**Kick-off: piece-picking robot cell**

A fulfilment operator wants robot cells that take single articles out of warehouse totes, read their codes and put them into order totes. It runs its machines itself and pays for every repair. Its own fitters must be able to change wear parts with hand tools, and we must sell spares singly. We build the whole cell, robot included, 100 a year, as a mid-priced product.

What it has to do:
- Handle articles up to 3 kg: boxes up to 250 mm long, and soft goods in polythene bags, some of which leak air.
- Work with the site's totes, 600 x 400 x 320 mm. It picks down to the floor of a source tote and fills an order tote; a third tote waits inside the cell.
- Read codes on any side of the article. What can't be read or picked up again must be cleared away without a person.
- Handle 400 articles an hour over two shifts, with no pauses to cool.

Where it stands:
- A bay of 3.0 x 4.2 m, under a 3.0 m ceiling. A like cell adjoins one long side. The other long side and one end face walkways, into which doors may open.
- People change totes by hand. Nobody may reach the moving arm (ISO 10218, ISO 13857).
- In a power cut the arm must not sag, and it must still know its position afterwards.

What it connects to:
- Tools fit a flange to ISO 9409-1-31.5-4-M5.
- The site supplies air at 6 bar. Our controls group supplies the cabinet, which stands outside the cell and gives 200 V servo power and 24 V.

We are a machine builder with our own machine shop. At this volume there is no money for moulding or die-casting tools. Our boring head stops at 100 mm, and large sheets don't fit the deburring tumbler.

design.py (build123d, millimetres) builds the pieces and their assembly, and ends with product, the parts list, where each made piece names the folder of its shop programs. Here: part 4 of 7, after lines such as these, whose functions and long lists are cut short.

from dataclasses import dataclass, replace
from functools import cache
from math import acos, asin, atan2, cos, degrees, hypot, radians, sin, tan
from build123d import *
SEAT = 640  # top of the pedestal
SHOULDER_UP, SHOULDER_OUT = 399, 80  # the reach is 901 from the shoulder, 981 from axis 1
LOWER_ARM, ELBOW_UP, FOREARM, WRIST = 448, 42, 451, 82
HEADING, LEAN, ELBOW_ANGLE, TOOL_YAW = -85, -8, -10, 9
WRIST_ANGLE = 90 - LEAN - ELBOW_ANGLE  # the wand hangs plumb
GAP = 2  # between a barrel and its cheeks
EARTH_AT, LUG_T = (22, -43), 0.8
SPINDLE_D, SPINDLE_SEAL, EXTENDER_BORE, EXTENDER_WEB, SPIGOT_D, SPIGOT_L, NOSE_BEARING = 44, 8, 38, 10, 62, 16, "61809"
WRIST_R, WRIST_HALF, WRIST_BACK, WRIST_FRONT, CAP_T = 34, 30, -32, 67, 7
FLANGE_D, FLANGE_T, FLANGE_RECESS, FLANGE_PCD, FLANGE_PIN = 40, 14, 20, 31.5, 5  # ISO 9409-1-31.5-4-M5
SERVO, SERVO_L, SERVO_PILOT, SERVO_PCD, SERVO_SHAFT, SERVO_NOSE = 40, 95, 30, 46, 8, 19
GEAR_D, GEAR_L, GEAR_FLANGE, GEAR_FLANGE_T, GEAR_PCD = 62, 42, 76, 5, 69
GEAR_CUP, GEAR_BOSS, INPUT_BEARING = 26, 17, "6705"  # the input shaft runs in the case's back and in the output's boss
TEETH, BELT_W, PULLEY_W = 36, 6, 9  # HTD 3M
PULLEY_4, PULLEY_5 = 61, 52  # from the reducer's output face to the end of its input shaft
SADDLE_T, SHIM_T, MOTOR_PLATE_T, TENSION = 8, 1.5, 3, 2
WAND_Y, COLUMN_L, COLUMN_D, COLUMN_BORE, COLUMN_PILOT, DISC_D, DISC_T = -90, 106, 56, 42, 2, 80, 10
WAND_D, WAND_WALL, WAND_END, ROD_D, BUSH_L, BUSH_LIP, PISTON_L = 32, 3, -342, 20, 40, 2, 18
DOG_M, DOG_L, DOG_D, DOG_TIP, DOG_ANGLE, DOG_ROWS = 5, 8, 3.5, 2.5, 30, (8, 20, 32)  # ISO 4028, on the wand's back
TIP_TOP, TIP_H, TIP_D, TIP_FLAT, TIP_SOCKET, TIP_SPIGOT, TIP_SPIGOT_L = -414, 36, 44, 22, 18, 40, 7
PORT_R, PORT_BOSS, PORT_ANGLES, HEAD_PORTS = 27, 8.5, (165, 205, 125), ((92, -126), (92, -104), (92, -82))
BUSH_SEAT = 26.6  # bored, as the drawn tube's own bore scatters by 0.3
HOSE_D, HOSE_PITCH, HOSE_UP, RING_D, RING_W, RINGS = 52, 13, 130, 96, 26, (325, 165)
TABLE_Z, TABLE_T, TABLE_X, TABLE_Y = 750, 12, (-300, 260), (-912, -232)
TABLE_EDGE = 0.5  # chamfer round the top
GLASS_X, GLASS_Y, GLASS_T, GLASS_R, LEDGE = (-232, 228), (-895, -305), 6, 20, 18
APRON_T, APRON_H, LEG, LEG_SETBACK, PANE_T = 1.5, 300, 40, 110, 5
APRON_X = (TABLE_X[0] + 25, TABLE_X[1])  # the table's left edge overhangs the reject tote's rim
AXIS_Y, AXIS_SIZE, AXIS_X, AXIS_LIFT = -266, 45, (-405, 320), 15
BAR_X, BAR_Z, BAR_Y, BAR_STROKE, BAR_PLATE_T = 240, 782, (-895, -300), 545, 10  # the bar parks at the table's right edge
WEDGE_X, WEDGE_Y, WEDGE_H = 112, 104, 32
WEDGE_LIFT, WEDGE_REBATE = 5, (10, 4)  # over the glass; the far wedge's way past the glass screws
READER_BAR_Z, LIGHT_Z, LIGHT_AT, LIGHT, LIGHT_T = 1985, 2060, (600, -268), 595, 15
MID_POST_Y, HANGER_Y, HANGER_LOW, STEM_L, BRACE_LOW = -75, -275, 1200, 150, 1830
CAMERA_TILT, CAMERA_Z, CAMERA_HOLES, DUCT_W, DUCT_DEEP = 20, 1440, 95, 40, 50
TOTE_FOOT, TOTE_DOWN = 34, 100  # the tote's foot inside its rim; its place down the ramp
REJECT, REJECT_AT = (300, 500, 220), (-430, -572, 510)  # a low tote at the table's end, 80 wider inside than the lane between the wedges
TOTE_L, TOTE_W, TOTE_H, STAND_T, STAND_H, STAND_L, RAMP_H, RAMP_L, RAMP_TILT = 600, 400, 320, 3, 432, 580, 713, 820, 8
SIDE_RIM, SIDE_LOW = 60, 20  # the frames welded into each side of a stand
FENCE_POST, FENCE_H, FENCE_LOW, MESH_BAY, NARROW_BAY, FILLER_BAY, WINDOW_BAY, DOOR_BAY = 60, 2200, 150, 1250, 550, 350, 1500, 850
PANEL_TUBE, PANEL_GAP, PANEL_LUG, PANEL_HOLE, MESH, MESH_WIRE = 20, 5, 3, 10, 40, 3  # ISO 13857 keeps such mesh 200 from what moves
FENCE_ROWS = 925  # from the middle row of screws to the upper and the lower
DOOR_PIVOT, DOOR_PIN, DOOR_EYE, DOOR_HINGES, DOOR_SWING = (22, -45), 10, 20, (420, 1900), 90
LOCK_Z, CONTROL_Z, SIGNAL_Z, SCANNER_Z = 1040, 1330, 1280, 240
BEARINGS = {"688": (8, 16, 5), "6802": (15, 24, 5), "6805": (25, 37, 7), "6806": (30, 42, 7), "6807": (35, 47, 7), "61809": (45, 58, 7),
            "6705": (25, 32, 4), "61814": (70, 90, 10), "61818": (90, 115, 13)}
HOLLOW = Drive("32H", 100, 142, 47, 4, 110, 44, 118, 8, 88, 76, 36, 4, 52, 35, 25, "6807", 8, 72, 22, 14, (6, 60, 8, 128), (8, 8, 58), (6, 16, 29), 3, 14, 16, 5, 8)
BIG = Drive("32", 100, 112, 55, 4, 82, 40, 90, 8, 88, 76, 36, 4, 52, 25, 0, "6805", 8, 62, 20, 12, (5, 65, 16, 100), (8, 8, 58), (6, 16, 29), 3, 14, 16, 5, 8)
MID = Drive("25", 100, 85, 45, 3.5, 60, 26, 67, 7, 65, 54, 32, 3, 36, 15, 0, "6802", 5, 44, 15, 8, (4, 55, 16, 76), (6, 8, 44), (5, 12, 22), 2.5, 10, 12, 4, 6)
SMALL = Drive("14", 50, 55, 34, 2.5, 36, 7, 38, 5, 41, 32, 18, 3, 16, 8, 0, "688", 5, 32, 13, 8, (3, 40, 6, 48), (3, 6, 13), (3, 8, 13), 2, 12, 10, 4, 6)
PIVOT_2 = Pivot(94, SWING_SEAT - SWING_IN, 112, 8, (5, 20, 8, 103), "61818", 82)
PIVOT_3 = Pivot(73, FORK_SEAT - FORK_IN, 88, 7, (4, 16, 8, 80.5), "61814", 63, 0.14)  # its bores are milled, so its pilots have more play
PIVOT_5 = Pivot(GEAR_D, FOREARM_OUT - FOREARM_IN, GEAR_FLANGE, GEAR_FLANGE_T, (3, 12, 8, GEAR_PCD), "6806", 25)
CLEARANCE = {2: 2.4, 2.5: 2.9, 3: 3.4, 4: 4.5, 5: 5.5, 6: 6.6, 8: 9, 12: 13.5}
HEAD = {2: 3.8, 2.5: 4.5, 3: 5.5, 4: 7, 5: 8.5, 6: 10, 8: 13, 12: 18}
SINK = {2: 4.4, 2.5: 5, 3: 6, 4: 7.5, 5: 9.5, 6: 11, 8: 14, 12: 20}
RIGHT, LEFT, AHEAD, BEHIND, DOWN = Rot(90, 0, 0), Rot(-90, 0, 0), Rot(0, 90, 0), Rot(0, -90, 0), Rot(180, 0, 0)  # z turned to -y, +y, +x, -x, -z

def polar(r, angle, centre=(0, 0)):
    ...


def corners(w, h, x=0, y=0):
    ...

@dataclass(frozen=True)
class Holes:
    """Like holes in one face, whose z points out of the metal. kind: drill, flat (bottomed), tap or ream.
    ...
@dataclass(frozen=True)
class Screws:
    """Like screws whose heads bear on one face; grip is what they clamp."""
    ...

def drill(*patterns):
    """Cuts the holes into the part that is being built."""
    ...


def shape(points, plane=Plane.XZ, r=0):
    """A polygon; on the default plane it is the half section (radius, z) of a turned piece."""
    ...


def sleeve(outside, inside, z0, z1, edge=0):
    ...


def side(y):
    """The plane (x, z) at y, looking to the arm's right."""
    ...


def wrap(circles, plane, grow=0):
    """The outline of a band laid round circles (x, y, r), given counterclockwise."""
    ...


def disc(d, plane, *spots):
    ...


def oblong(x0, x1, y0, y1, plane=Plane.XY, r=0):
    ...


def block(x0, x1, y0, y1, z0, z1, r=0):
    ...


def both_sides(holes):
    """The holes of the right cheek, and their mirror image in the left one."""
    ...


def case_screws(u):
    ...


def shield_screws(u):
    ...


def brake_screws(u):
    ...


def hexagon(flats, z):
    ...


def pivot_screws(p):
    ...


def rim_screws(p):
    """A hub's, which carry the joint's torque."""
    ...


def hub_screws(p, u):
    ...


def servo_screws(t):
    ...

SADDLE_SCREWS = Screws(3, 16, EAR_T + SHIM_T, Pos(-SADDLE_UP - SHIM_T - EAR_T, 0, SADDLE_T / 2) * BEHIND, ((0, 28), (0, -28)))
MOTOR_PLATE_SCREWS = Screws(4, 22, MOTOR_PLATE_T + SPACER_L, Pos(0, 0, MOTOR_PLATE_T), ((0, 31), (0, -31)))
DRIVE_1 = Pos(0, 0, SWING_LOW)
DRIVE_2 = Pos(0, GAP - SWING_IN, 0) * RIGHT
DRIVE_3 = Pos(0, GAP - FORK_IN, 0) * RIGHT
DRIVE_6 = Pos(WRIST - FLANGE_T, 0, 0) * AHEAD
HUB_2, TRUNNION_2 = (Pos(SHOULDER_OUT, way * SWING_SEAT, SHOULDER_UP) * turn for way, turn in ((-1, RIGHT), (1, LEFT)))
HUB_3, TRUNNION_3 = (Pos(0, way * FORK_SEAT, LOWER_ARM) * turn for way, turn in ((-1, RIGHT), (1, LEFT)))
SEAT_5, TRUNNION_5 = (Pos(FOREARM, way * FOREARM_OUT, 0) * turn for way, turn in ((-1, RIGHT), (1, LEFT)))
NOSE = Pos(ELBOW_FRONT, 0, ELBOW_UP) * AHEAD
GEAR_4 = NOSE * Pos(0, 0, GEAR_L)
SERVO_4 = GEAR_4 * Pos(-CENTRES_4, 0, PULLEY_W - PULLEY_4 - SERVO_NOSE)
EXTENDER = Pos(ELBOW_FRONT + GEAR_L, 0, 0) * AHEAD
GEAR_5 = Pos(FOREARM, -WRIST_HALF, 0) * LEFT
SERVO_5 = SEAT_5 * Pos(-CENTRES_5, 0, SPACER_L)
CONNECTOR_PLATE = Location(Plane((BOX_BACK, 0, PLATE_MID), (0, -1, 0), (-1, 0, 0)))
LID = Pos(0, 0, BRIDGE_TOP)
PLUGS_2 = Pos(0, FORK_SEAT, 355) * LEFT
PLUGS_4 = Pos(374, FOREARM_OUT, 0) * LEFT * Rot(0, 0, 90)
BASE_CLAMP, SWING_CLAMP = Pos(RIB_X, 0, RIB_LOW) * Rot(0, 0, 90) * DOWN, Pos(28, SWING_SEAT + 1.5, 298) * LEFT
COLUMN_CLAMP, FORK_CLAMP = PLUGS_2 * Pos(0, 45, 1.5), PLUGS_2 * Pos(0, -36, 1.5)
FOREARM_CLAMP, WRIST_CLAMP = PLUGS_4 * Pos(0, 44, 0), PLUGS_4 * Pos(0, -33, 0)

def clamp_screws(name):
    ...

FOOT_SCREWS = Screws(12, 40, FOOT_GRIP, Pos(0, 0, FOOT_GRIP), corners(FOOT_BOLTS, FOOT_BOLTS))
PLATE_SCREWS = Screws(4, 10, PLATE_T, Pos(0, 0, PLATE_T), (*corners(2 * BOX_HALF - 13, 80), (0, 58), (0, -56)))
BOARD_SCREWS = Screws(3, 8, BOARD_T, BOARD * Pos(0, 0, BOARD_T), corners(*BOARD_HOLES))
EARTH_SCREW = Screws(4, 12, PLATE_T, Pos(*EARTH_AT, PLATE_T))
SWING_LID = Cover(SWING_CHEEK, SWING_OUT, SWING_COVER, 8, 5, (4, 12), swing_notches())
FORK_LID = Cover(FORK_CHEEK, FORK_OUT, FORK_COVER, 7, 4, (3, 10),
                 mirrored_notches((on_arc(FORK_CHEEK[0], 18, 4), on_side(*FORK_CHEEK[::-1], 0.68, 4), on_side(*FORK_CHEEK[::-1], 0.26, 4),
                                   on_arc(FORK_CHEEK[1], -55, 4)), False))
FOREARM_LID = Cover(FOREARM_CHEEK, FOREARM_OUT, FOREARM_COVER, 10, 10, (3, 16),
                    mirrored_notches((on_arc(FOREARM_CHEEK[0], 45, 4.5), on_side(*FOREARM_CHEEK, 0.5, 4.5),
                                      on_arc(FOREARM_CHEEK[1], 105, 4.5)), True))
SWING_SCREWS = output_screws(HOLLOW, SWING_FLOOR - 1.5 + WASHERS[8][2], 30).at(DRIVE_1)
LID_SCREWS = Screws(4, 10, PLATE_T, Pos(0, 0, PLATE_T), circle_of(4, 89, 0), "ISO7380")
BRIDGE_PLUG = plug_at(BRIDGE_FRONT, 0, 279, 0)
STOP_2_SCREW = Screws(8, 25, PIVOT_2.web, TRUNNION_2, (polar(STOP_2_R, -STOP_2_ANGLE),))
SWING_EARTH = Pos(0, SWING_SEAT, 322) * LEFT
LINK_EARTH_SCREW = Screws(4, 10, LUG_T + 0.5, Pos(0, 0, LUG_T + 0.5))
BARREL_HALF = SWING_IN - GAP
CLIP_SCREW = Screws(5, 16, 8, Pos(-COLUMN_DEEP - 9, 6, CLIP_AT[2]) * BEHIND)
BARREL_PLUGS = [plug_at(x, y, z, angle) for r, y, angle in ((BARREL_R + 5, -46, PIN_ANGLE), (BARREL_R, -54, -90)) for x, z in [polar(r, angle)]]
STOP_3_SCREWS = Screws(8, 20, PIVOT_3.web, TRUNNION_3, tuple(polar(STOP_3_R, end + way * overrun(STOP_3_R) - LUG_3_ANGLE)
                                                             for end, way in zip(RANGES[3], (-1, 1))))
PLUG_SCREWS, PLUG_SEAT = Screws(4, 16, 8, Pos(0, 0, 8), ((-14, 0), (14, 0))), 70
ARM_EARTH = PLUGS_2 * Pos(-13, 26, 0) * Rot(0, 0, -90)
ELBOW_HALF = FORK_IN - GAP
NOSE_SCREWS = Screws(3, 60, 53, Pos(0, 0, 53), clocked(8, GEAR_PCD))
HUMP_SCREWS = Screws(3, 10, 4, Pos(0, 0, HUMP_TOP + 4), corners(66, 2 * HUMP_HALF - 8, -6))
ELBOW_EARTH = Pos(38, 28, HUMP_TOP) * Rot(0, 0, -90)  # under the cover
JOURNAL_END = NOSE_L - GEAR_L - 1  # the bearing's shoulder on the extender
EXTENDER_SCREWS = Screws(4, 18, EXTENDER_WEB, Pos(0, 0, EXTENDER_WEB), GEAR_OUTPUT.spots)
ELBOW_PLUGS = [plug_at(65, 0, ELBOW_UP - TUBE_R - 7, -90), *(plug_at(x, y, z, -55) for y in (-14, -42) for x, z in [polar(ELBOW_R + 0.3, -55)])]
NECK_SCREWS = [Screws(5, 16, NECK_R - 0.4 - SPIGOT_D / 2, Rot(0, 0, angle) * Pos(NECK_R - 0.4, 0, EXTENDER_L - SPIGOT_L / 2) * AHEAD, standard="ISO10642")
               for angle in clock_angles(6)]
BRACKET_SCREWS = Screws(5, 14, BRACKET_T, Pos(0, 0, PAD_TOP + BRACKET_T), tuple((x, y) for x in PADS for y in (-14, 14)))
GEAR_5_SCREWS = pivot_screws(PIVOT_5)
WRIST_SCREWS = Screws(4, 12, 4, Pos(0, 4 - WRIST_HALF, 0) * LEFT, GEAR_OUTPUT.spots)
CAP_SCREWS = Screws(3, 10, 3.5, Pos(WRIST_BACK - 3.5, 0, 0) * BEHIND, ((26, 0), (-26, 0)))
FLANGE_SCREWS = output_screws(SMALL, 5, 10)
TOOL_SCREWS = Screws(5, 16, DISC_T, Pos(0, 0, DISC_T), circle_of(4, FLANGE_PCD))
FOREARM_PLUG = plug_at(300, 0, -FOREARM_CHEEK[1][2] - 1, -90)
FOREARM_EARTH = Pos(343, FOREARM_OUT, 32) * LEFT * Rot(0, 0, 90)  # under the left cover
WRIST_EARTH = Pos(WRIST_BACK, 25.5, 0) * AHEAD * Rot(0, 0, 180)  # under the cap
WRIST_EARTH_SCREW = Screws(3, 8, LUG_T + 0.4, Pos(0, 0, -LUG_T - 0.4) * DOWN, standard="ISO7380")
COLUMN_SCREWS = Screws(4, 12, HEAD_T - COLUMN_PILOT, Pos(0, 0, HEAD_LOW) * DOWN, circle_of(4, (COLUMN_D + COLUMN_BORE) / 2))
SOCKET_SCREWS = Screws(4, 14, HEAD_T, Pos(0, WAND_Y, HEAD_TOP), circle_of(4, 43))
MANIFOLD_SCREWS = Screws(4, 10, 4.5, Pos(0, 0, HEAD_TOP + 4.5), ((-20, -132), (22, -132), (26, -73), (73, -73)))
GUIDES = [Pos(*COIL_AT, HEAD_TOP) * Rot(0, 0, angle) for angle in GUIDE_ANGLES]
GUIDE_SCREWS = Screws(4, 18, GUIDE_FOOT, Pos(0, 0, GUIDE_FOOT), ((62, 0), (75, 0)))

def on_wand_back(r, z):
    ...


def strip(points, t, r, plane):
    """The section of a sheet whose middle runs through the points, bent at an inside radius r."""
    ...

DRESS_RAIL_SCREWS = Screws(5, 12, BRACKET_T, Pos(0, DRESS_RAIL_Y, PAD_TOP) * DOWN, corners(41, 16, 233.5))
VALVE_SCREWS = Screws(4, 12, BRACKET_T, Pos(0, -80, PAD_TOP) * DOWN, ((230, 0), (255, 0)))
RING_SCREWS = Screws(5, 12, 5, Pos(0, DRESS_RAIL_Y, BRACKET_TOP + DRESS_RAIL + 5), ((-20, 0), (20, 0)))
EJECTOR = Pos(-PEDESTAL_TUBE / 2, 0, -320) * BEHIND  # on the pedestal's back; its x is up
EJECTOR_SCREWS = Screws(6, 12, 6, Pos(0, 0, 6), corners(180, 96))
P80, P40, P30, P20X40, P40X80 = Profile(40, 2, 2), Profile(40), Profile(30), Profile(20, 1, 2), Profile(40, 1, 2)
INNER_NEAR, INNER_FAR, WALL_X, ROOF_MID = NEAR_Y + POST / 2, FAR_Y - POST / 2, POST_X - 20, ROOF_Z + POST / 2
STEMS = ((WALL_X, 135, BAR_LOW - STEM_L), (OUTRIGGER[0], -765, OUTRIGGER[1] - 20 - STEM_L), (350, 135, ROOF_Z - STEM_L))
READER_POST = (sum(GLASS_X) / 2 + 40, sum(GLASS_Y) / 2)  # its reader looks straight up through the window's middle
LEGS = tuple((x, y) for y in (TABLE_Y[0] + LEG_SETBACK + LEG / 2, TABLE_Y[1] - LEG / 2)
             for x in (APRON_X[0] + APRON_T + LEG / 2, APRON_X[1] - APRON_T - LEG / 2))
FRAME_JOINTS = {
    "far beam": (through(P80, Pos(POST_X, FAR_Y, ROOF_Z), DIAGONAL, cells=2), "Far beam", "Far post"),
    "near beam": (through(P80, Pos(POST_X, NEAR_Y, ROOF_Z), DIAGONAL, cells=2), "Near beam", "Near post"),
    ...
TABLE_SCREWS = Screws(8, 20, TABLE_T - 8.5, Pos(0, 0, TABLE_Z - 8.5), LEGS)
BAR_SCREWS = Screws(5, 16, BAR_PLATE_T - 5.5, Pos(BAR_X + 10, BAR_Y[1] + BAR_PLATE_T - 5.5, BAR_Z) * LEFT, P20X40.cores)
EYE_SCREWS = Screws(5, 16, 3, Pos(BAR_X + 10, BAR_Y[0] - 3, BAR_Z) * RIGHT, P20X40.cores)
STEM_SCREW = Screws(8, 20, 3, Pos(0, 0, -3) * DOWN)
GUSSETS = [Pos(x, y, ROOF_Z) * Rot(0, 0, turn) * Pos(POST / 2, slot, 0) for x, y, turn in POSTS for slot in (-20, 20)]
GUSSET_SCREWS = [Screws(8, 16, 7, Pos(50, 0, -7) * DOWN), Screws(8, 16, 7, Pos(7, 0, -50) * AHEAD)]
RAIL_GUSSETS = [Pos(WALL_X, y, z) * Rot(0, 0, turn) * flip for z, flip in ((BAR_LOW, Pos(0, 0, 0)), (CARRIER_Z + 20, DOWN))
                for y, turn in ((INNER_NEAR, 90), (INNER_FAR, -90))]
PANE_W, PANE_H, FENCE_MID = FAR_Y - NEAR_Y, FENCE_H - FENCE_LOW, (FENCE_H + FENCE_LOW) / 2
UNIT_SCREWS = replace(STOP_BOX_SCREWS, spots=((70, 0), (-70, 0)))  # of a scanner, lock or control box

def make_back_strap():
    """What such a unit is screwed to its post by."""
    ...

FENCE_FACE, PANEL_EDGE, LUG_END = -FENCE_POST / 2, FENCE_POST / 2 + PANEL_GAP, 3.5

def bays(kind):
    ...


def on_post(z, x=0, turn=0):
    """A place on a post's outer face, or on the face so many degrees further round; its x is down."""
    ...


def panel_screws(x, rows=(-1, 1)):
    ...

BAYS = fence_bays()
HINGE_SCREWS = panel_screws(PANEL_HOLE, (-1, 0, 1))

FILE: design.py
SCANNER_SEAT, SIGNAL_SEAT = on_post(SCANNER_Z, turn=180), on_post(SIGNAL_Z, 10, 90)
SIGNAL_SCREWS = replace(UNIT_SCREWS, spots=((120, 0), (-120, 0)))
POST_THREADS = [*(s.tapped().at(Rot(0, 0, turn)) for turn in (0, -90)
                  for s in (HINGE_SCREWS, panel_screws(-PANEL_HOLE, (-1, 0, 1)), UNIT_SCREWS.at(on_post(LOCK_Z)), UNIT_SCREWS.at(on_post(CONTROL_Z)))),
                UNIT_SCREWS.tapped().at(SCANNER_SEAT), SIGNAL_SCREWS.tapped().at(SIGNAL_SEAT)]
SCANNERS = [at * SCANNER_SEAT for at in bays("Door")]
SIGNAL_BAR = BAYS[-1][2] * SIGNAL_SEAT
LOCKS, CONTROLS = ([at * on_post(z, DOOR_BAY) for at in bays("Door")] for z in (LOCK_Z, CONTROL_Z))


def make_fence_post():
    a = FENCE_POST / 2
    with BuildPart() as part:
        extrude(oblong(-a, a, -a, a + 90, r=4), 8)
        extrude(oblong(-a, a, -a, a, r=4), FENCE_H)
        drill(Holes("drill", 11, 8, Pos(0, a, 8), ((0, 25), (0, 70)), True), *POST_THREADS)
    return part.part


def panel_fields(width):
    """The openings below and above a frame's middle rail: x0, x1, z0, z1."""
    x = PANEL_EDGE + PANEL_TUBE
    return (x, width - x, FENCE_LOW + PANEL_TUBE, FENCE_MID - PANEL_TUBE / 2), (x, width - x, FENCE_MID + PANEL_TUBE / 2, FENCE_H - PANEL_TUBE)

@cache
def panel_frame(width, meshed):
    with BuildPart() as part:
        extrude(oblong(PANEL_EDGE, width - PANEL_EDGE, FENCE_LOW, FENCE_H, side(FENCE_FACE + PANEL_TUBE)), PANEL_TUBE)
        for field in panel_fields(width):
            extrude(oblong(*field, side(FENCE_FACE + PANEL_TUBE)), PANEL_TUBE, mode=Mode.SUBTRACT)
        if meshed:
            extrude([wire_mesh(*field) for field in panel_fields(width)], MESH_WIRE, dir=(0, -1, 0))
    return part.part


def wire_mesh(x0, x1, z0, z1):
    w, h = x1 - x0, z1 - z0
    columns, rows = round(w / MESH), round(h / MESH)
    opening = Wire.make_rect(w / columns - MESH_WIRE, h / rows - MESH_WIRE)
    grid = Face(Wire.make_rect(w, h), [at * opening for at in GridLocations(w / columns, h / rows, columns, rows).local_locations])
    return side(FENCE_FACE + (PANEL_TUBE + MESH_WIRE) / 2).location * Pos(x0 + w / 2, z0 + h / 2) * grid


def make_fence_panel(width, meshed=True):
    with BuildPart() as lugs:
        for x0, x1 in ((LUG_END, PANEL_EDGE + PANEL_TUBE), (width - PANEL_EDGE - PANEL_TUBE, width - LUG_END)):
            for z in (FENCE_MID - FENCE_ROWS, FENCE_MID + FENCE_ROWS):
                extrude(oblong(x0, x1, z - 15, z + 15, side(FENCE_FACE), 3), PANEL_LUG)
        drill(*(panel_screws(x).clear() for x in (PANEL_HOLE, width - PANEL_HOLE)))
    with BuildPart() as part:
        add([panel_frame(width, meshed), lugs.part])
        if not meshed:
            add(make_window_pane(), mode=Mode.SUBTRACT)
    return part.part


def make_window_pane():
    """Sits in a groove all round its frame."""
    x, rim = PANEL_EDGE + PANEL_TUBE / 4, PANEL_TUBE / 4
    with BuildPart() as part:
        extrude(oblong(x, WINDOW_BAY - x, FENCE_LOW + rim, FENCE_H - rim, side(FENCE_FACE + (PANEL_TUBE + PANE_T) / 2)), PANE_T)
    return part.part


def make_door_hinge():
    """A strip with two pins, and beside each a stop for the open door."""
    (x, y), r = DOOR_PIVOT, DOOR_EYE / 2
    with BuildPart() as part:
        extrude(oblong(1, FENCE_POST / 2 - 4, FENCE_LOW, FENCE_H, side(FENCE_FACE)), PANEL_LUG)
        for z in DOOR_HINGES:
            add(block(x - r - 8, x + r, y - 30, FENCE_FACE - 1, z - 12, z))
            add(block(x - r - 8, x - r, y - 30, y - 14, z, z + 20))
            extrude(disc(DOOR_PIN - 0.1, Plane.XY.offset(z), DOOR_PIVOT), 31)
            extrude(disc(DOOR_PIN + 6, Plane.XY.offset(z + 30.3), DOOR_PIVOT), 3)
        drill(HINGE_SCREWS.clear())
    return part.part


LOCK_DEEP, TONGUE = 40, (20, 6, 18)  # the door's tongue: high, thick, long


def make_door():
    (x, y), r, stile, front = DOOR_PIVOT, DOOR_EYE / 2, DOOR_BAY - PANEL_EDGE - PANEL_TUBE, FENCE_FACE - LOCK_DEEP
    high, thick, long = TONGUE
    with BuildPart() as fittings:
        for z in DOOR_HINGES:
            extrude(disc(DOOR_EYE, Plane.XY.offset(z), DOOR_PIVOT), 30)
            add([block(x, PANEL_EDGE + PANEL_TUBE, y - r, y + r, z, z + 30), block(PANEL_EDGE, PANEL_EDGE + PANEL_TUBE, y, FENCE_FACE, z, z + 30)])
            extrude(disc(DOOR_PIN, Plane.XY.offset(z), DOOR_PIVOT), 30, mode=Mode.SUBTRACT)
        extrude(shape([(stile, FENCE_FACE), (stile, front - 6), (DOOR_BAY + 15, front - 6), (DOOR_BAY + 15, front), (stile + PANEL_TUBE, front),
                       (stile + PANEL_TUBE, FENCE_FACE)], Plane.XY.offset(LOCK_Z - 20)), 40)
        add(block(DOOR_BAY - thick / 2, DOOR_BAY + thick / 2, front, front + long, LOCK_Z - high / 2, LOCK_Z + high / 2))
        grip = Plane.YZ.offset(stile + 3)
        extrude(oblong(FENCE_FACE - 50, FENCE_FACE, LOCK_Z + 40, LOCK_Z + 180, grip), 14)  # handle
        extrude(oblong(FENCE_FACE - 38, FENCE_FACE + 10, LOCK_Z + 52, LOCK_Z + 168, grip, 8), 14, mode=Mode.SUBTRACT)
    with BuildPart() as part:
        add([panel_frame(DOOR_BAY, True), fittings.part])
    return part.part


def make_door_lock():
    """A sprung bolt inside holds the tongue until its solenoid, or the escape knob beside the post, draws it."""
    high, thick, long = TONGUE
    with BuildPart() as part:
        add(make_back_strap())
        extrude(oblong(-58, 58, -19, 19, r=4), LOCK_DEEP)
        add(block(-high / 2 - 2, high / 2 + 2, -thick / 2 - 2, thick / 2 + 2, LOCK_DEEP - long - 2, LOCK_DEEP), mode=Mode.SUBTRACT)
        add(block(30, 54, FENCE_FACE - 4, -15, 1, 12))  # the escape lever passes between post and door
        add(block(30, 54, FENCE_FACE - 4, FENCE_FACE - 1, -FENCE_POST - 10, 1))
        extrude(disc(36, Plane.XY.offset(-FENCE_POST - 10), (42, FENCE_FACE - 2.5)), -12)
    return part.part


CONTROL_DEEP, CONTROL_STOP = 60, -24


def make_control_box():
    """Under the stop button stand the button that asks for the door, and the keyed reset."""
    with BuildPart() as part:
        add(make_back_strap())
        extrude(oblong(-55, 55, FENCE_FACE, -FENCE_FACE, Plane.XY.offset(UNIT_SCREWS.grip), 6), CONTROL_DEEP - UNIT_SCREWS.grip)
        chamfer(part.faces().sort_by(Axis.Z)[-1].edges(), 2)
        extrude(disc(24, Plane.XY.offset(CONTROL_DEEP), (24, -15), (24, 15)), 10)
        extrude(disc(7, Plane.XY.offset(CONTROL_DEEP), *corners(92, 42)), -2, mode=Mode.SUBTRACT)  # the lid's screws
    return part.part


# Inside, beside the signal bar, a switch box is clamped to the mesh through two of its openings
KEY_BOX_W, KEY_BOX_Z = 100, 1026
KEY_BOX = BAYS[-1][2] * Pos(PANEL_EDGE + PANEL_TUBE + 8.5 * MESH, FENCE_FACE + (PANEL_TUBE + MESH_WIRE) / 2, KEY_BOX_Z) * LEFT * Rot(0, 0, 90)
KEY_BOX_SCREWS = Screws(6, 12, MESH_WIRE + PANEL_LUG, Pos(0, 0, -MESH_WIRE - PANEL_LUG) * DOWN, ((0, MESH), (0, -MESH)), "ISO7380")


def make_key_box():
    """Under the stop button stands a key switch; with the key drawn, the cell can't be reset."""
    a = KEY_BOX_W / 2
    with BuildPart() as part:
        extrude(oblong(-a, a, -a, a, r=6), CONTROL_DEEP)
        chamfer(part.faces().sort_by(Axis.Z)[-1].edges(), 2)
        extrude(disc(28, Plane.XY.offset(CONTROL_DEEP), (-CONTROL_STOP, 0)), 10)
        extrude(disc(7, Plane.XY.offset(CONTROL_DEEP), *corners(82, 82)), -2, mode=Mode.SUBTRACT)  # the lid's screws
        drill(KEY_BOX_SCREWS.tapped())
    return part.part


def make_mesh_strap():
    with BuildPart() as part:
        extrude(oblong(-25, 25, -MESH - 12, MESH + 12, Plane.XY.offset(-MESH_WIRE), 4), -PANEL_LUG)
        drill(KEY_BOX_SCREWS.clear())
    return part.part


def make_signal_bar():
    with BuildPart() as part:
        extrude(oblong(-129, 129, -17, 17, r=4), SIGNAL_SCREWS.grip)
        extrude(oblong(-110, 110, -17, 17, r=4), 48)
        fillet(part.faces().sort_by(Axis.Z)[-1].edges(), 3.5)
        drill(SIGNAL_SCREWS.clear())
    return part.part


# ================================================================ lights, readers and cameras
def make_light_frame():
    a = LIGHT / 2
    with BuildPart() as part:
        extrude(oblong(-a, a, -a, a), LIGHT_T)
        extrude(oblong(20 - a, a - 20, 20 - a, a - 20), 3, mode=Mode.SUBTRACT)
        drill(LIGHT_HOLES)
    return part.part


LIGHT_HOLES = Holes("tap", 6, 11, Pos(0, 0, LIGHT_T), corners(480, LIGHT - 30), True)


def make_diffuser():
    a = LIGHT / 2 - 20
    with BuildPart() as part:
        extrude(oblong(-a, a, -a, a, Plane.XY.offset(1)), 2)
    return part.part


YOKE_BEND, YOKE_W, YOKE_T, PIVOT_DOWN = ((-19.5, -66), (-19.5, -1.5), (19.5, -1.5), (19.5, -66)), 30, 3, 54
YOKE_SCREWS = [Screws(5, 10, YOKE_T, Pos(0, way * 21, -PIVOT_DOWN) * turn) for way, turn in ((-1, RIGHT), (1, LEFT))]


def yoke_holes():
    return [s.clear() for s in (STEM_SCREW, *YOKE_SCREWS)]


def make_reader_yoke():
    with BuildPart() as part:
        extrude(strip(YOKE_BEND, YOKE_T, YOKE_T, Plane.YZ.offset(-YOKE_W / 2)), YOKE_W)
        drill(*yoke_holes())
    return part.part


READER_HOLES = [s.tapped().at(Pos(0, 0, PIVOT_DOWN)) for s in YOKE_SCREWS]


def make_reader():
    """It looks along x, and tilts about y on the lug at its back."""
    with BuildPart() as part:
        extrude(wrap(((0, 0, 12), (30, -34, 14)), side(18)), 36)
        extrude(oblong(-56, 56, -72, -8, Plane.YZ.offset(26), 22), 42)
        chamfer(part.faces().sort_by(Axis.X)[-1].edges(), 2)
        extrude(oblong(-48, 48, -64, -16, Plane.YZ.offset(66), 18), 2, mode=Mode.SUBTRACT)
        drill(*READER_HOLES)
    return part.part


def make_reader_lamp():
    with BuildPart() as part:
        extrude(oblong(-48, 48, -64, -16, Plane.YZ.offset(66), 18), 3)
        extrude(oblong(-30, 30, -48, -32, Plane.YZ.offset(66), 7), 3, mode=Mode.SUBTRACT)
    return part.part


def back_hole(d):
    return Holes("tap", d, 15, DOWN)


# A camera's bracket: x = 0 is the profile's face. It leans the camera out from plumb, so that its fan of 87 x 58 degrees takes in the totes.
CAMERA_T, CAMERA_R, CAMERA_SHELF, CAMERA_SEAT, CAMERA_L, CAMERA_W = 3, 4.5, 44, 29, 124, 30
SHELF = Pos(CAMERA_T / 2, 0, 0) * Rot(0, -CAMERA_TILT, 0) * Pos(CAMERA_SEAT, CAMERA_HOLES / 2, -CAMERA_T / 2)
SHELF_BEND = ((CAMERA_T / 2, 66), (CAMERA_T / 2, 0), polar(CAMERA_SHELF, CAMERA_TILT, (CAMERA_T / 2, 0)))
SHELF_SCREWS = Screws(6, 10, CAMERA_T, Pos(CAMERA_T, 0, 0) * AHEAD, ((-34, 0), (-56, 0)), "ISO7380")
CAMERA_SCREWS = Screws(4, 8, CAMERA_T, SHELF * Pos(0, 0, CAMERA_T), ((0, CAMERA_HOLES / 2), (0, -CAMERA_HOLES / 2)))
CAMERA_THREADS = Holes("tap", 4, 7, DOWN, CAMERA_SCREWS.spots)


def make_camera_bracket():
    with BuildPart() as part:
        extrude(strip(SHELF_BEND, CAMERA_T, CAMERA_R, side(P30.cell / 2)), P30.cell)
        extrude(oblong(-CAMERA_W / 2, CAMERA_SHELF - CAMERA_SEAT, -CAMERA_HOLES / 2, CAMERA_HOLES / 2 + 8, Plane(SHELF), 3), CAMERA_T)
        drill(SHELF_SCREWS.clear(), CAMERA_SCREWS.clear())
    return part.part


def make_depth_camera():
    with BuildPart() as part:
        with BuildSketch():
            SlotOverall(CAMERA_L, CAMERA_W, rotation=90)
        extrude(amount=28)
        fillet(part.faces().sort_by(Axis.Z)[-1].edges(), 3)
        extrude(disc(11, Plane.XY.offset(27), (0, -45), (0, 0), (0, 20), (0, 45)), 1, mode=Mode.SUBTRACT)
        drill(CAMERA_THREADS)
    return part.part


def make_dome_camera():
    with BuildPart() as part:
        revolve(shape([(0, 0), (55, 0), (55, 40), (48, 62, 3), (36, 62), (36, 56), (22, 78, 3), (14, 78), (14, 75), (0, 75)]), Axis.Z)
        drill(back_hole(8))
    return part.part


def make_switch_box():
    with BuildPart() as part:
        extrude(oblong(-70, 20, -70, 70, r=5), 36)
        fillet(part.faces().sort_by(Axis.Z)[-1].edges(), 3)
        drill(back_hole(8))
    return part.part


# ================================================================ scanning table
AXIS_LOW = TABLE_Z + AXIS_LIFT
AXIS_SCREWS = Screws(6, 20, TABLE_T, Pos(0, AXIS_Y, TABLE_Z - TABLE_T) * DOWN, ((-220, 0), (-15, 0), (190, 0)))
GLASS_SCREWS = Screws(5, 12, 2, Pos(0, 0, TABLE_Z + 2), tuple((x, y) for x in (-172, 214) for y in (GLASS_Y[0] - 6, GLASS_Y[1] + 6)), "ISO7380")
CARRIAGE_X, CARRIAGE_TOP = (183, 269), AXIS_LOW + AXIS_SIZE + 16
CARRIAGE_SCREWS = Screws(5, 12, 4.5, Pos(0, BAR_Y[1] + 5.5, CARRIAGE_TOP - 8) * RIGHT, ((CARRIAGE_X[0] + 8, 0), (CARRIAGE_X[1] - 8, 0)))
SLOT_Z = BAR_Z - 10
WEDGE_SCREWS = [Screws(4, grip + 5, grip, Pos(-grip, y, 0) * BEHIND) for y, grip in ((30, 75), (54, 50), (78, 25))]  # their heads lie in the slanted face
WEDGES = (Pos(BAR_X, BAR_Y[0], SLOT_Z), Pos(BAR_X, BAR_Y[1] - 0.5, SLOT_Z))
BRUSH_SCREWS = Screws(4, 8, 3, Pos(BAR_X - 3, sum(BAR_Y) / 2, SLOT_Z) * BEHIND, tuple((0, 80 * k) for k in range(-2, 3)), "ISO7380")
APRON_TOP = TABLE_Z - TABLE_T
APRON_BEND = tuple((x, y) for x, ys in ((APRON_X[0] + APRON_T / 2, 1), (APRON_X[1] - APRON_T / 2, -1))
                   for y in (LEGS[0][1] + LEG / 2, TABLE_Y[0] + APRON_T / 2)[::ys])
APRON_SCREWS = [Screws(6, 12, APRON_T, Pos(x, LEGS[0][1], APRON_TOP - APRON_H / 2) * turn, ((110, 0), (-110, 0)), "ISO7380")
                for x, turn in zip(APRON_X, (BEHIND, AHEAD))]
HAND_HOLE = (-160, -73, APRON_TOP - 44, APRON_TOP - 16)


def table_top_holes():
    return [TABLE_SCREWS.clear(8.5), Holes("drill", CLEARANCE[6], TABLE_T, Pos(0, AXIS_Y, TABLE_Z), AXIS_SCREWS.spots, True),
            GLASS_SCREWS.tapped(TABLE_T)]


def glass_outline(grow, z):
    return oblong(GLASS_X[0] - grow, GLASS_X[1] + grow, GLASS_Y[0] - grow, GLASS_Y[1] + grow, Plane.XY.offset(z), max(GLASS_R + grow, 8))


def make_table_top():
    with BuildPart() as part:
        extrude(oblong(*TABLE_X, *TABLE_Y, Plane.XY.offset(TABLE_Z), 3), -TABLE_T)
        chamfer(faces().sort_by(Axis.Z)[-1].edges(), TABLE_EDGE)
        extrude(glass_outline(0, TABLE_Z), -GLASS_T - 1, mode=Mode.SUBTRACT)
        extrude(glass_outline(-LEDGE, TABLE_Z), -TABLE_T, mode=Mode.SUBTRACT)
        drill(*table_top_holes())
    return part.part


def make_glass():
    with BuildPart() as part:
        extrude(glass_outline(-0.5, TABLE_Z), -GLASS_T)
    return part.part


def make_glass_gasket():
    """A bed that keeps the glass off the metal; it seals nothing."""
    with BuildPart() as part:
        extrude(glass_outline(-1, TABLE_Z - GLASS_T), -1)
        extrude(glass_outline(1 - LEDGE, TABLE_Z - GLASS_T), -1, mode=Mode.SUBTRACT)
    return part.part


def make_apron():
    with BuildPart() as part:
        extrude(strip(APRON_BEND, APRON_T, APRON_T, Plane.XY.offset(APRON_TOP - APRON_H)), APRON_H, dir=(0, 0, 1))
        extrude(oblong(*HAND_HOLE, side(TABLE_Y[0] + APRON_T), 5), APRON_T, mode=Mode.SUBTRACT)
        drill(*(s.clear() for s in APRON_SCREWS))
    return part.part


def make_linear_axis():
    a = AXIS_SIZE / 2
    with BuildPart() as part:
        extrude(oblong(AXIS_Y - a, AXIS_Y + a, AXIS_LOW, AXIS_LOW + AXIS_SIZE, Plane.YZ.offset(AXIS_X[0]), 2), AXIS_X[1] - AXIS_X[0])
        for y, z in ((AXIS_Y - a, AXIS_LOW + 30), (AXIS_Y + a, AXIS_LOW + 30), (AXIS_Y - a, AXIS_LOW + 10), (AXIS_Y + a, AXIS_LOW + 10)):
            extrude(oblong(y - 3, y + 3, z - 2, z + 2, Plane.YZ.offset(AXIS_X[0])), AXIS_X[1] - AXIS_X[0], mode=Mode.SUBTRACT)
        extrude(oblong(*AXIS_X, AXIS_Y - 13, AXIS_Y + 13, Plane.XY.offset(AXIS_LOW + AXIS_SIZE)), -1.5, mode=Mode.SUBTRACT)  # the belt lies in its top
        for x, _ in AXIS_SCREWS.spots:  # feet
            add(block(x - 20, x + 20, AXIS_Y - a, AXIS_Y + a, TABLE_Z, AXIS_LOW))
        add(block(AXIS_X[0] - 110, AXIS_X[0], AXIS_Y - 28, AXIS_Y + 28, AXIS_LOW - 6, AXIS_LOW + 50, 3))  # motor
        for x in (CARRIAGE_X[0] - BAR_STROKE - 12, CARRIAGE_X[1] + 12):  # end buffers
            add(block(x - 10, x + 10, AXIS_Y - 15, AXIS_Y + 15, AXIS_LOW + AXIS_SIZE, AXIS_LOW + AXIS_SIZE + 8))
        drill(AXIS_SCREWS.tapped())
    return part.part


def make_carriage():
    top = AXIS_LOW + AXIS_SIZE
    with BuildPart() as part:
        add(block(*CARRIAGE_X, BAR_Y[1] + BAR_PLATE_T, AXIS_Y + 30, top + 0.1, CARRIAGE_TOP))
        add(block(CARRIAGE_X[0], CARRIAGE_X[0] + 30, AXIS_Y + 30, AXIS_Y + 62, CARRIAGE_TOP - 3, CARRIAGE_TOP))  # tongue for the cable chain
        heads = corners(56, 34, sum(CARRIAGE_X) / 2, AXIS_Y + 3)  # the top plate's four sunk screws, and its seam
        extrude(disc(SINK[5], Plane.XY.offset(CARRIAGE_TOP), *heads), -3, mode=Mode.SUBTRACT)
        extrude(disc(HEAD[5], Plane.XY.offset(CARRIAGE_TOP - 3), *heads), 2.5)
        for spot in heads:
            extrude(Pos(*spot) * hexagon(4, CARRIAGE_TOP), -2.5, mode=Mode.SUBTRACT)
        for x in CARRIAGE_X:
            add(block(x - 0.5, x + 0.5, BAR_Y[1], AXIS_Y + 30, top + 7.5, top + 8.5), mode=Mode.SUBTRACT)
        drill(CARRIAGE_SCREWS.tapped())
    return part.part


def bar_plate_outline():
    (x0, x1), low = CARRIAGE_X, BAR_Z - 20
    return shape([(x0, low, 40), (x1, low), (x1, CARRIAGE_TOP), (x0, CARRIAGE_TOP)], side(BAR_Y[1] + BAR_PLATE_T), 4)


def bar_plate_holes():
    return [CARRIAGE_SCREWS.clear(5.5), BAR_SCREWS.clear(5.5)]


def make_bar_plate():
    with BuildPart() as part:
        extrude(bar_plate_outline(), BAR_PLATE_T)
        drill(*bar_plate_holes())
    return part.part


def make_near_wedge():
    low = TABLE_Z + WEDGE_LIFT - SLOT_Z
    with BuildPart() as part:
        extrude(shape([(0, 0), (0, WEDGE_Y), (-4, WEDGE_Y), (-WEDGE_X, 3), (-WEDGE_X, 0)], Plane.XY.offset(low)), WEDGE_H)
        extrude(shape([(-9, 4), (-9, WEDGE_Y - 11), (14 - WEDGE_X, 4)], Plane.XY.offset(low)), 9, mode=Mode.SUBTRACT)
        drill(*(s.clear(WEDGE_X - s.grip) for s in WEDGE_SCREWS))
    return part.part


def make_far_wedge():
    with BuildPart() as part:
        add(make_near_wedge())
        add(block(-WEDGE_X, 0, 0, WEDGE_REBATE[0], TABLE_Z - SLOT_Z, TABLE_Z + WEDGE_LIFT + WEDGE_REBATE[1] - SLOT_Z), mode=Mode.SUBTRACT)
        mirror(about=Plane.XZ, mode=Mode.REPLACE)
    return part.part


def make_brush():
    y0, y1 = BAR_Y[0] + WEDGE_Y + 1, BAR_Y[1] - WEDGE_Y - 1.5
    with BuildPart() as part:
        add(block(BAR_X - 3, BAR_X, y0, y1, BAR_Z - 22, SLOT_Z + 6))
        add(block(BAR_X - 2.5, BAR_X - 0.5, y0, y1, TABLE_Z + 0.5, BAR_Z - 22))
        drill(BRUSH_SCREWS.clear())
    return part.part


def make_light_barrier():
    with BuildPart() as part:
        add(block(BAR_X + 1, BAR_X + 20, BAR_Y[0] - EYE_SCREWS.grip, BAR_Y[0], BAR_Z - 20, BAR_Z + 22))
        add(block(BAR_X - 4, BAR_X + 22, BAR_Y[0] - EYE_SCREWS.grip, BAR_Y[0] + 9, BAR_Z + 21, BAR_Z + 37, 1))
        extrude(oblong(BAR_X + 3, BAR_X + 17, BAR_Z + 25, BAR_Z + 33, side(BAR_Y[0] - EYE_SCREWS.grip), 1), -1, mode=Mode.SUBTRACT)  # its window
        drill(EYE_SCREWS.clear())
    return part.part


# ================================================================ totes
STANDS = [Pos(620, -20, 0), Pos(620, -640, 0)]
RAMP = Pos(1040, 930, 0)
RAMP_RISE = RAMP_L / 2 * tan(radians(RAMP_TILT))
STAND_TOP, RAMP_TOP = Pos(0, 0, STAND_H), Pos(0, 0, RAMP_H - STAND_T / 2) * Rot(RAMP_TILT, 0, 0) * Pos(0, 0, STAND_T / 2)
# Rubber buffers locate the totes on the stands, and stop the one on the ramp
BUFFER_H, BUFFER_SCREW = 16, Screws(5, 16, 8, Pos(0, 0, 8))
GUIDE_X, GUIDE_Y = TOTE_W / 2 - TOTE_FOOT + 11, TOTE_L / 2 - TOTE_FOOT + 11
STAND_GUIDES = replace(BUFFER_SCREW, spots=((GUIDE_X, 0), (0, GUIDE_Y), (-GUIDE_X, 0), (0, -GUIDE_Y))).at(STAND_TOP)
RAMP_STOPS = replace(BUFFER_SCREW, spots=tuple((x, 0.7 - GUIDE_Y - TOTE_DOWN) for x in (-120, 120))).at(RAMP_TOP)


def stand_bend(length, height, rise):
    a, top = length / 2, height - STAND_T / 2
    return (40 - a, STAND_T / 2), (-a, STAND_T / 2), (-a, top - rise), (a, top + rise), (a, STAND_T / 2), (a - 40, STAND_T / 2)


def make_stand(length, height, rise, stops):
    with BuildPart() as part:
        extrude(strip(stand_bend(length, height, rise), STAND_T, STAND_T, Plane.YZ.offset(-TOTE_W / 2)), TOTE_W, dir=(1, 0, 0))
        extrude(oblong(-140, 140, 70, height - rise - 70, side(length), 30), 2 * length, mode=Mode.SUBTRACT)
        drill(Holes("drill", 11, STAND_T, Pos(0, 0, STAND_T), corners(320, length - 46), True), stops.clear(depth=stops.grip + STAND_T))
    return part.part


def make_stand_side(length, height, rise):
    """Braces a stand along its length, and carries the edge of its deck."""
    def outline(inset, r):
        a, slope = (length - STAND_T) / 2 - inset, 2 * rise / length
        top = height - STAND_T / 2 - (STAND_T / 2 + inset) * hypot(1, slope)
        return shape([(-a, SIDE_LOW + inset), (a, SIDE_LOW + inset), (a, top + a * slope), (-a, top - a * slope)], Plane.XY, r)

    with BuildPart() as part:
        extrude(outline(0, 2 * STAND_T), STAND_T)
        extrude(outline(SIDE_RIM, 30), STAND_T, mode=Mode.SUBTRACT)
    return part.part


STAND_SIDES = [Location(Plane.YZ.offset(x)) for x in (5 - TOTE_W / 2, TOTE_W / 2 - 5 - STAND_T)]  # set in, for a fillet weld


def make_buffer():
    """A rubber stop on a steel base."""
    with BuildPart() as part:
        revolve(shape([(0, 0), (10, 0), (10, 4), (8.5, BUFFER_H, 1), (0, BUFFER_H)]), Axis.Z)
        drill(BUFFER_SCREW.clear(BUFFER_H - BUFFER_SCREW.grip))
    return part.part


# The reject tote's tray hangs between the table's two left legs
TRAY_X, TRAY_Y, TRAY_LIP = (REJECT_AT[0] - REJECT[0] / 2 + TOTE_FOOT, LEGS[0][0] + LEG / 2), (LEGS[0][1] + LEG / 2, LEGS[2][1] - LEG / 2), 80
TRAY_BEND = tuple((y + way * STAND_T / 2, REJECT_AT[2] + up) for y, way in zip(TRAY_Y, (1, -1)) for up in (-TRAY_LIP, -STAND_T / 2)[::way])
TRAY_SCREWS = [Screws(6, 12, STAND_T, Pos(LEGS[0][0], y, REJECT_AT[2] - TRAY_LIP / 2) * turn * Rot(0, 0, 90) * Pos(0, 0, STAND_T), ((22, 0), (-22, 0)), "ISO7380")
               for y, turn in zip(TRAY_Y, (LEFT, RIGHT))]
TRAY_GUIDE = [size / 2 - TOTE_FOOT + 11 for size in REJECT[:2]]
TRAY_STOPS = replace(BUFFER_SCREW, spots=((-70, TRAY_GUIDE[1]), (70, TRAY_GUIDE[1]), (TRAY_GUIDE[0], 0))).at(Pos(*REJECT_AT))


def make_reject_tray():
    with BuildPart() as part:
        extrude(strip(TRAY_BEND, STAND_T, STAND_T, Plane.YZ.offset(TRAY_X[0])), TRAY_X[1] - TRAY_X[0], dir=(1, 0, 0))
        drill(*(s.clear() for s in TRAY_SCREWS), TRAY_STOPS.clear(depth=TRAY_STOPS.grip + STAND_T))
    return part.part


def make_tote(width, length, height):
    def level(inset, z):
        return oblong(inset - width / 2, width / 2 - inset, inset - length / 2, length / 2 - inset, Plane.XY.offset(z), 14)

    with BuildPart() as part:
        loft([level(TOTE_FOOT, 0), level(14, height)])
        for z, h in ((height - 14, 14), (height - 50, 4), (height - 90, 4))[: height // 100]:
            extrude(level(0 if h > 4 else 5, z), h)
        with Locations(*((0, way * y, height - 48) for y in range(50, length // 2 - 40, 90) for way in (-1, 1))):
            Box(width - 12, 4, 80)
        with Locations(*((way * x, 0, height - 48) for x in range(80, width // 2 - 40, 70) for way in (-1, 1))):
            Box(4, length - 12, 80)
        loft([level(TOTE_FOOT + 3, 4), level(17, height)], mode=Mode.SUBTRACT)
        extrude(oblong(-55, 55, height - 84, height - 54, side(length / 2), 6), length, mode=Mode.SUBTRACT)
    return part.part


# ================================================================ screws
@cache
def make_screw(standard, d, length):
    with BuildPart() as part:
        tip = [(0, -length), (d / 2, -length, d * 0.12), (d / 2, 0)]
        if standard == "ISO4762":
            top = d
            revolve(shape([*tip, (HEAD[d] / 2, 0), (HEAD[d] / 2, top, d / 10), (0, top)]), Axis.Z)
        elif standard == "ISO7380":
            top, r = 0.55 * d, {2.5: 2.35, 3: 2.85, 4: 3.8, 5: 4.75, 6: 5.25}[d]
            revolve(shape([*tip, (r, 0), (r, top * 0.2), (r * 0.8, top * 0.65), (r * 0.48, top), (0, top)]), Axis.Z)
        elif standard == "ISO10642":
            top = 0
            revolve(shape([*tip[:2], (d / 2, -0.62 * d), (1.12 * d, 0), (0, 0)]), Axis.Z)
        else:
            top = 0
            revolve(shape([*tip, (0, 0)]), Axis.Z)
        with BuildSketch(Plane.XY.offset(top)):
            RegularPolygon(d * (0.4 if standard == "ISO4762" else 0.27), 6, major_radius=False)
        extrude(amount=-d * 0.4, mode=Mode.SUBTRACT)
    return part.part


def make_nut(d, flats, h):
    with BuildPart() as part:
        with BuildSketch():
            RegularPolygon(flats / 2, 6, major_radius=False)
            Circle(d / 2, mode=Mode.SUBTRACT)
        extrude(amount=h)
    return part.part


def make_washer(bore, outside, t):
    with BuildPart() as part:
        revolve(shape(sleeve(outside, bore, 0, t)), Axis.Z)
    return part.part


BASE = Pos(0, 0, SEAT) * Rot(0, 0, -90)
SWING = Pos(0, 0, SEAT) * Rot(0, 0, HEADING)
LOWER = SWING * Pos(SHOULDER_OUT, 0, SHOULDER_UP) * Rot(0, LEAN, 0)
ELBOW = LOWER * Pos(0, 0, LOWER_ARM) * Rot(0, ELBOW_ANGLE, 0)
FORE = ELBOW * Pos(0, 0, ELBOW_UP)
HAND = FORE * Pos(FOREARM, 0, 0) * Rot(0, WRIST_ANGLE, 0)
TOOL = Pos((HAND * Pos(WRIST, 0, 0)).position) * Rot(0, 0, TOOL_YAW)
WAND = TOOL * Pos(0, WAND_Y, 0)
TIP = WAND * Pos(0, 0, TIP_TOP)
FLANGE = TOOL * DOWN * Pos(0, 0, -FLANGE_T)
WORLD = Pos(0, 0, 0)
REAR = BASE * CONNECTOR_PLATE

# axis: size, the place of the case, the place of the output, and the bodies that carry them
UNITS = {
    1: (HOLLOW, BASE * DRIVE_1, SWING * DRIVE_1, "cell", "swing"),
    2: (BIG, LOWER * DRIVE_2, SWING * HUB_2 * Pos(0, 0, -PIVOT_2.web - GAP), "lower arm", "swing"),
    3: (MID, ELBOW * DRIVE_3, LOWER * HUB_3 * Pos(0, 0, -PIVOT_3.web - GAP), "elbow", "lower arm"),
    6: (SMALL, HAND * DRIVE_6, FLANGE, "wrist", "tool"),
}
GEARS = {4: ELBOW * GEAR_4, 5: FORE * GEAR_5}
GEAR_OUTPUTS = (GEARS[4], HAND * Pos(0, -WRIST_HALF, 0) * LEFT)
SERVOS = {4: ELBOW * SERVO_4, 5: FORE * SERVO_5}
PULLEYS = {4: GEARS[4] * Pos(0, 0, -PULLEY_4), 5: GEARS[5] * Pos(0, 0, -PULLEY_5)}
MOTOR_PULLEYS = {n: at * Pos(0, 0, SERVO_NOSE - PULLEY_W) for n, at in SERVOS.items()}
SUPPORTS = {name: (bearing, face * Pos(0, 0, -BEARINGS[bearing][2])) for name, bearing, face in (
    ("Shoulder", PIVOT_2.bearing, LOWER * LEFT * Pos(0, 0, BARREL_HALF)), ("Elbow", PIVOT_3.bearing, ELBOW * LEFT * Pos(0, 0, ELBOW_HALF)),
    ("Nose", NOSE_BEARING, FORE * EXTENDER * Pos(0, 0, JOURNAL_END)), ("Wrist", PIVOT_5.bearing, HAND * LEFT * Pos(0, 0, WRIST_HALF)))}
YOKES = [Pos(*STEMS[0]) * Rot(0, 0, 215), Pos(*STEMS[1]) * Rot(0, 0, 185), Pos(*READER_POST, STEM_L) * DOWN]
READERS = [yoke * Pos(0, 0, -PIVOT_DOWN) * Rot(0, tilt, 0) for yoke, tilt in zip(YOKES, (30, 30, 90))]
# One camera looks into both totes from the hanger, the other into the source tote from the roof, past the light's edge
CAMERA_BRACKETS = [Pos(WALL_X - 15, HANGER_Y, CAMERA_Z) * Rot(0, 0, 180), Pos(*STEMS[2]) * Pos(15, 0, 0)]
DEPTH_CAMERAS = [at * SHELF * DOWN for at in CAMERA_BRACKETS]
DOMES = [FRAME_JOINTS[name][0].face * Pos(0, 0, -FRAME_JOINTS[name][0].grip) * DOWN for name in ("far dome", "near dome")]
SWITCH_BOX = Pos(WALL_X - 20, -130, READER_BAR_Z) * BEHIND * Rot(0, 0, 180)
TOTES = [*(at * STAND_TOP for at in STANDS), RAMP * RAMP_TOP * Pos(0, -TOTE_DOWN, 0)]
FAR_WEDGE_SCREWS = [s.at(Rot(180, 0, 0)) for s in WEDGE_SCREWS]
TIP_PORTS = [TIP * Pos(*polar(PORT_R, a)) for a in PORT_ANGLES]
EARTHS = [REAR * Pos(*EARTH_AT), SWING * SWING_EARTH * DOWN, LOWER * ARM_EARTH * DOWN, ELBOW * ELBOW_EARTH * DOWN, FORE * FOREARM_EARTH * DOWN]
# name: the piece, its place, its body, and the number of its first half
CLAMPS = {
    "base clamp": ("Trunk clamp", BASE * BASE_CLAMP, "cell", 1),
    "swing clamp": ("Trunk clamp", SWING * SWING_CLAMP, "swing", 3),
    "column clamp": ("Trunk clamp", LOWER * COLUMN_CLAMP, "lower arm", 5),
    "fork clamp": ("Fork clamp", LOWER * FORK_CLAMP, "lower arm", 1),
    "forearm clamp": ("Forearm clamp", FORE * FOREARM_CLAMP, "forearm", 1),
    "wrist clamp": ("Wrist clamp", FORE * WRIST_CLAMP, "forearm", 1),
}
INPUT_BEARINGS = [at * Pos(0, 0, -z) for at in GEARS.values() for z in (GEAR_L, GEAR_BOSS)]

DOGS = [WAND * on_wand_back(BUSH_SEAT / 2 + DOG_L - DOG_TIP, WAND_END + z) for z in DOG_ROWS]

# name: the screws in their places, and their body
SCREWS = {
    **{f"{what} {n}": (pattern(u).at(at), body) for n, (u, at, _, body, _) in UNITS.items()
       for what, pattern in (("case", case_screws), ("shield", shield_screws), ("brake", brake_screws))},
    "foot": (FOOT_SCREWS.at(BASE), "cell"),
    "ejector": (EJECTOR_SCREWS.at(BASE * EJECTOR), "cell"),
    "connector plate": (PLATE_SCREWS.at(REAR), "cell"),
    "earth": (EARTH_SCREW.at(REAR), "cell"),
    "board": (BOARD_SCREWS.at(REAR), "cell"),
    "swing": (SWING_SCREWS.at(SWING), "swing"),
    "swing earth": (LINK_EARTH_SCREW.at(SWING * SWING_EARTH), "swing"),
    "lid": (LID_SCREWS.at(SWING * LID), "swing"),
    "stop 2": (STOP_2_SCREW.at(SWING), "swing"),
    "hub 2": (rim_screws(PIVOT_2).at(SWING * HUB_2), "swing"),
    "output 2": (hub_screws(PIVOT_2, BIG).at(SWING * HUB_2), "swing"),
    "trunnion 2": (pivot_screws(PIVOT_2).at(SWING * TRUNNION_2), "swing"),
    "right swing cover": (SWING_LID.screws().at(SWING), "swing"),
    "left swing cover": (both_sides(SWING_LID.screws())[1].at(SWING), "swing"),
    "stop 3": (STOP_3_SCREWS.at(LOWER), "lower arm"),
    "arm earth": (LINK_EARTH_SCREW.at(LOWER * ARM_EARTH), "lower arm"),
    "elbow earth": (LINK_EARTH_SCREW.at(ELBOW * ELBOW_EARTH), "elbow"),
    "forearm earth": (LINK_EARTH_SCREW.at(FORE * FOREARM_EARTH), "forearm"),
    **{name: (clamp_screws(piece).at(at), body) for name, (piece, at, body, _) in CLAMPS.items()},
    "hub 3": (rim_screws(PIVOT_3).at(LOWER * HUB_3), "lower arm"),
    "output 3": (hub_screws(PIVOT_3, MID).at(LOWER * HUB_3), "lower arm"),
    "trunnion 3": (pivot_screws(PIVOT_3).at(LOWER * TRUNNION_3), "lower arm"),
    "plugs 2": (PLUG_SCREWS.at(LOWER * PLUGS_2), "lower arm"),
    "right fork cover": (FORK_LID.screws().at(LOWER), "lower arm"),
    "left fork cover": (both_sides(FORK_LID.screws())[1].at(LOWER), "lower arm"),
    "clip": (CLIP_SCREW.at(LOWER), "lower arm"),
    **{f"{body} plug {k}": (s.at(at), body) for body, at, plugs in (("swing", SWING, [BRIDGE_PLUG]), ("lower arm", LOWER, BARREL_PLUGS),
        ("elbow", ELBOW, ELBOW_PLUGS), ("forearm", FORE, [FOREARM_PLUG])) for k, s in enumerate(plugs, 1)},
    "nose": (NOSE_SCREWS.at(ELBOW * NOSE), "elbow"),
    "servo 4": (servo_screws(SADDLE_T).at(SERVOS[4]), "elbow"),
    "saddle": (SADDLE_SCREWS.at(SERVOS[4]), "elbow"),
    "elbow cover": (HUMP_SCREWS.at(ELBOW), "elbow"),
    "extender": (EXTENDER_SCREWS.at(FORE * EXTENDER), "forearm"),
    **{f"neck {k}": (s.at(FORE * EXTENDER), "forearm") for k, s in enumerate(NECK_SCREWS, 1)},
    "reducer 5": (GEAR_5_SCREWS.at(FORE * SEAT_5), "forearm"),
    "trunnion 5": (GEAR_5_SCREWS.at(FORE * TRUNNION_5), "forearm"),
    "servo 5": (servo_screws(MOTOR_PLATE_T).at(SERVOS[5]), "forearm"),
    "motor plate": (MOTOR_PLATE_SCREWS.at(SERVOS[5]), "forearm"),
    "plugs 4": (PLUG_SCREWS.at(FORE * PLUGS_4), "forearm"),
    "right forearm cover": (FOREARM_LID.screws().at(FORE), "forearm"),
    "left forearm cover": (both_sides(FOREARM_LID.screws())[1].at(FORE), "forearm"),
    "bracket": (BRACKET_SCREWS.at(FORE), "forearm"),
    "dress rail": (DRESS_RAIL_SCREWS.at(FORE), "forearm"),
    "valves": (VALVE_SCREWS.at(FORE), "forearm"),
    **{f"ring {k}": (RING_SCREWS.at(FORE * Pos(x, 0, 0)), "forearm") for k, x in enumerate(RINGS, 1)},
    "wrist": (WRIST_SCREWS.at(HAND), "wrist"),
    "wrist earth": (WRIST_EARTH_SCREW.at(HAND * WRIST_EARTH), "wrist"),
    "wrist cap": (CAP_SCREWS.at(HAND), "wrist"),
    "flange": (FLANGE_SCREWS.at(FLANGE), "tool"),
    "tool": (TOOL_SCREWS.at(TOOL * DOWN), "tool"),
    "column": (COLUMN_SCREWS.at(TOOL), "tool"),
    "socket": (SOCKET_SCREWS.at(TOOL), "tool"),
    "manifold": (MANIFOLD_SCREWS.at(TOOL), "tool"),
    **{f"guide {k}": (GUIDE_SCREWS.at(TOOL * at), "tool") for k, at in enumerate(GUIDES, 1)},
    **{name: (screws, "cell") for name, (screws, _, _) in FRAME_JOINTS.items()},
    **{f"gusset {k} {j}": (s.at(at), "cell") for k, at in enumerate(GUSSETS + RAIL_GUSSETS, 1) for j, s in enumerate(GUSSET_SCREWS, 1)},
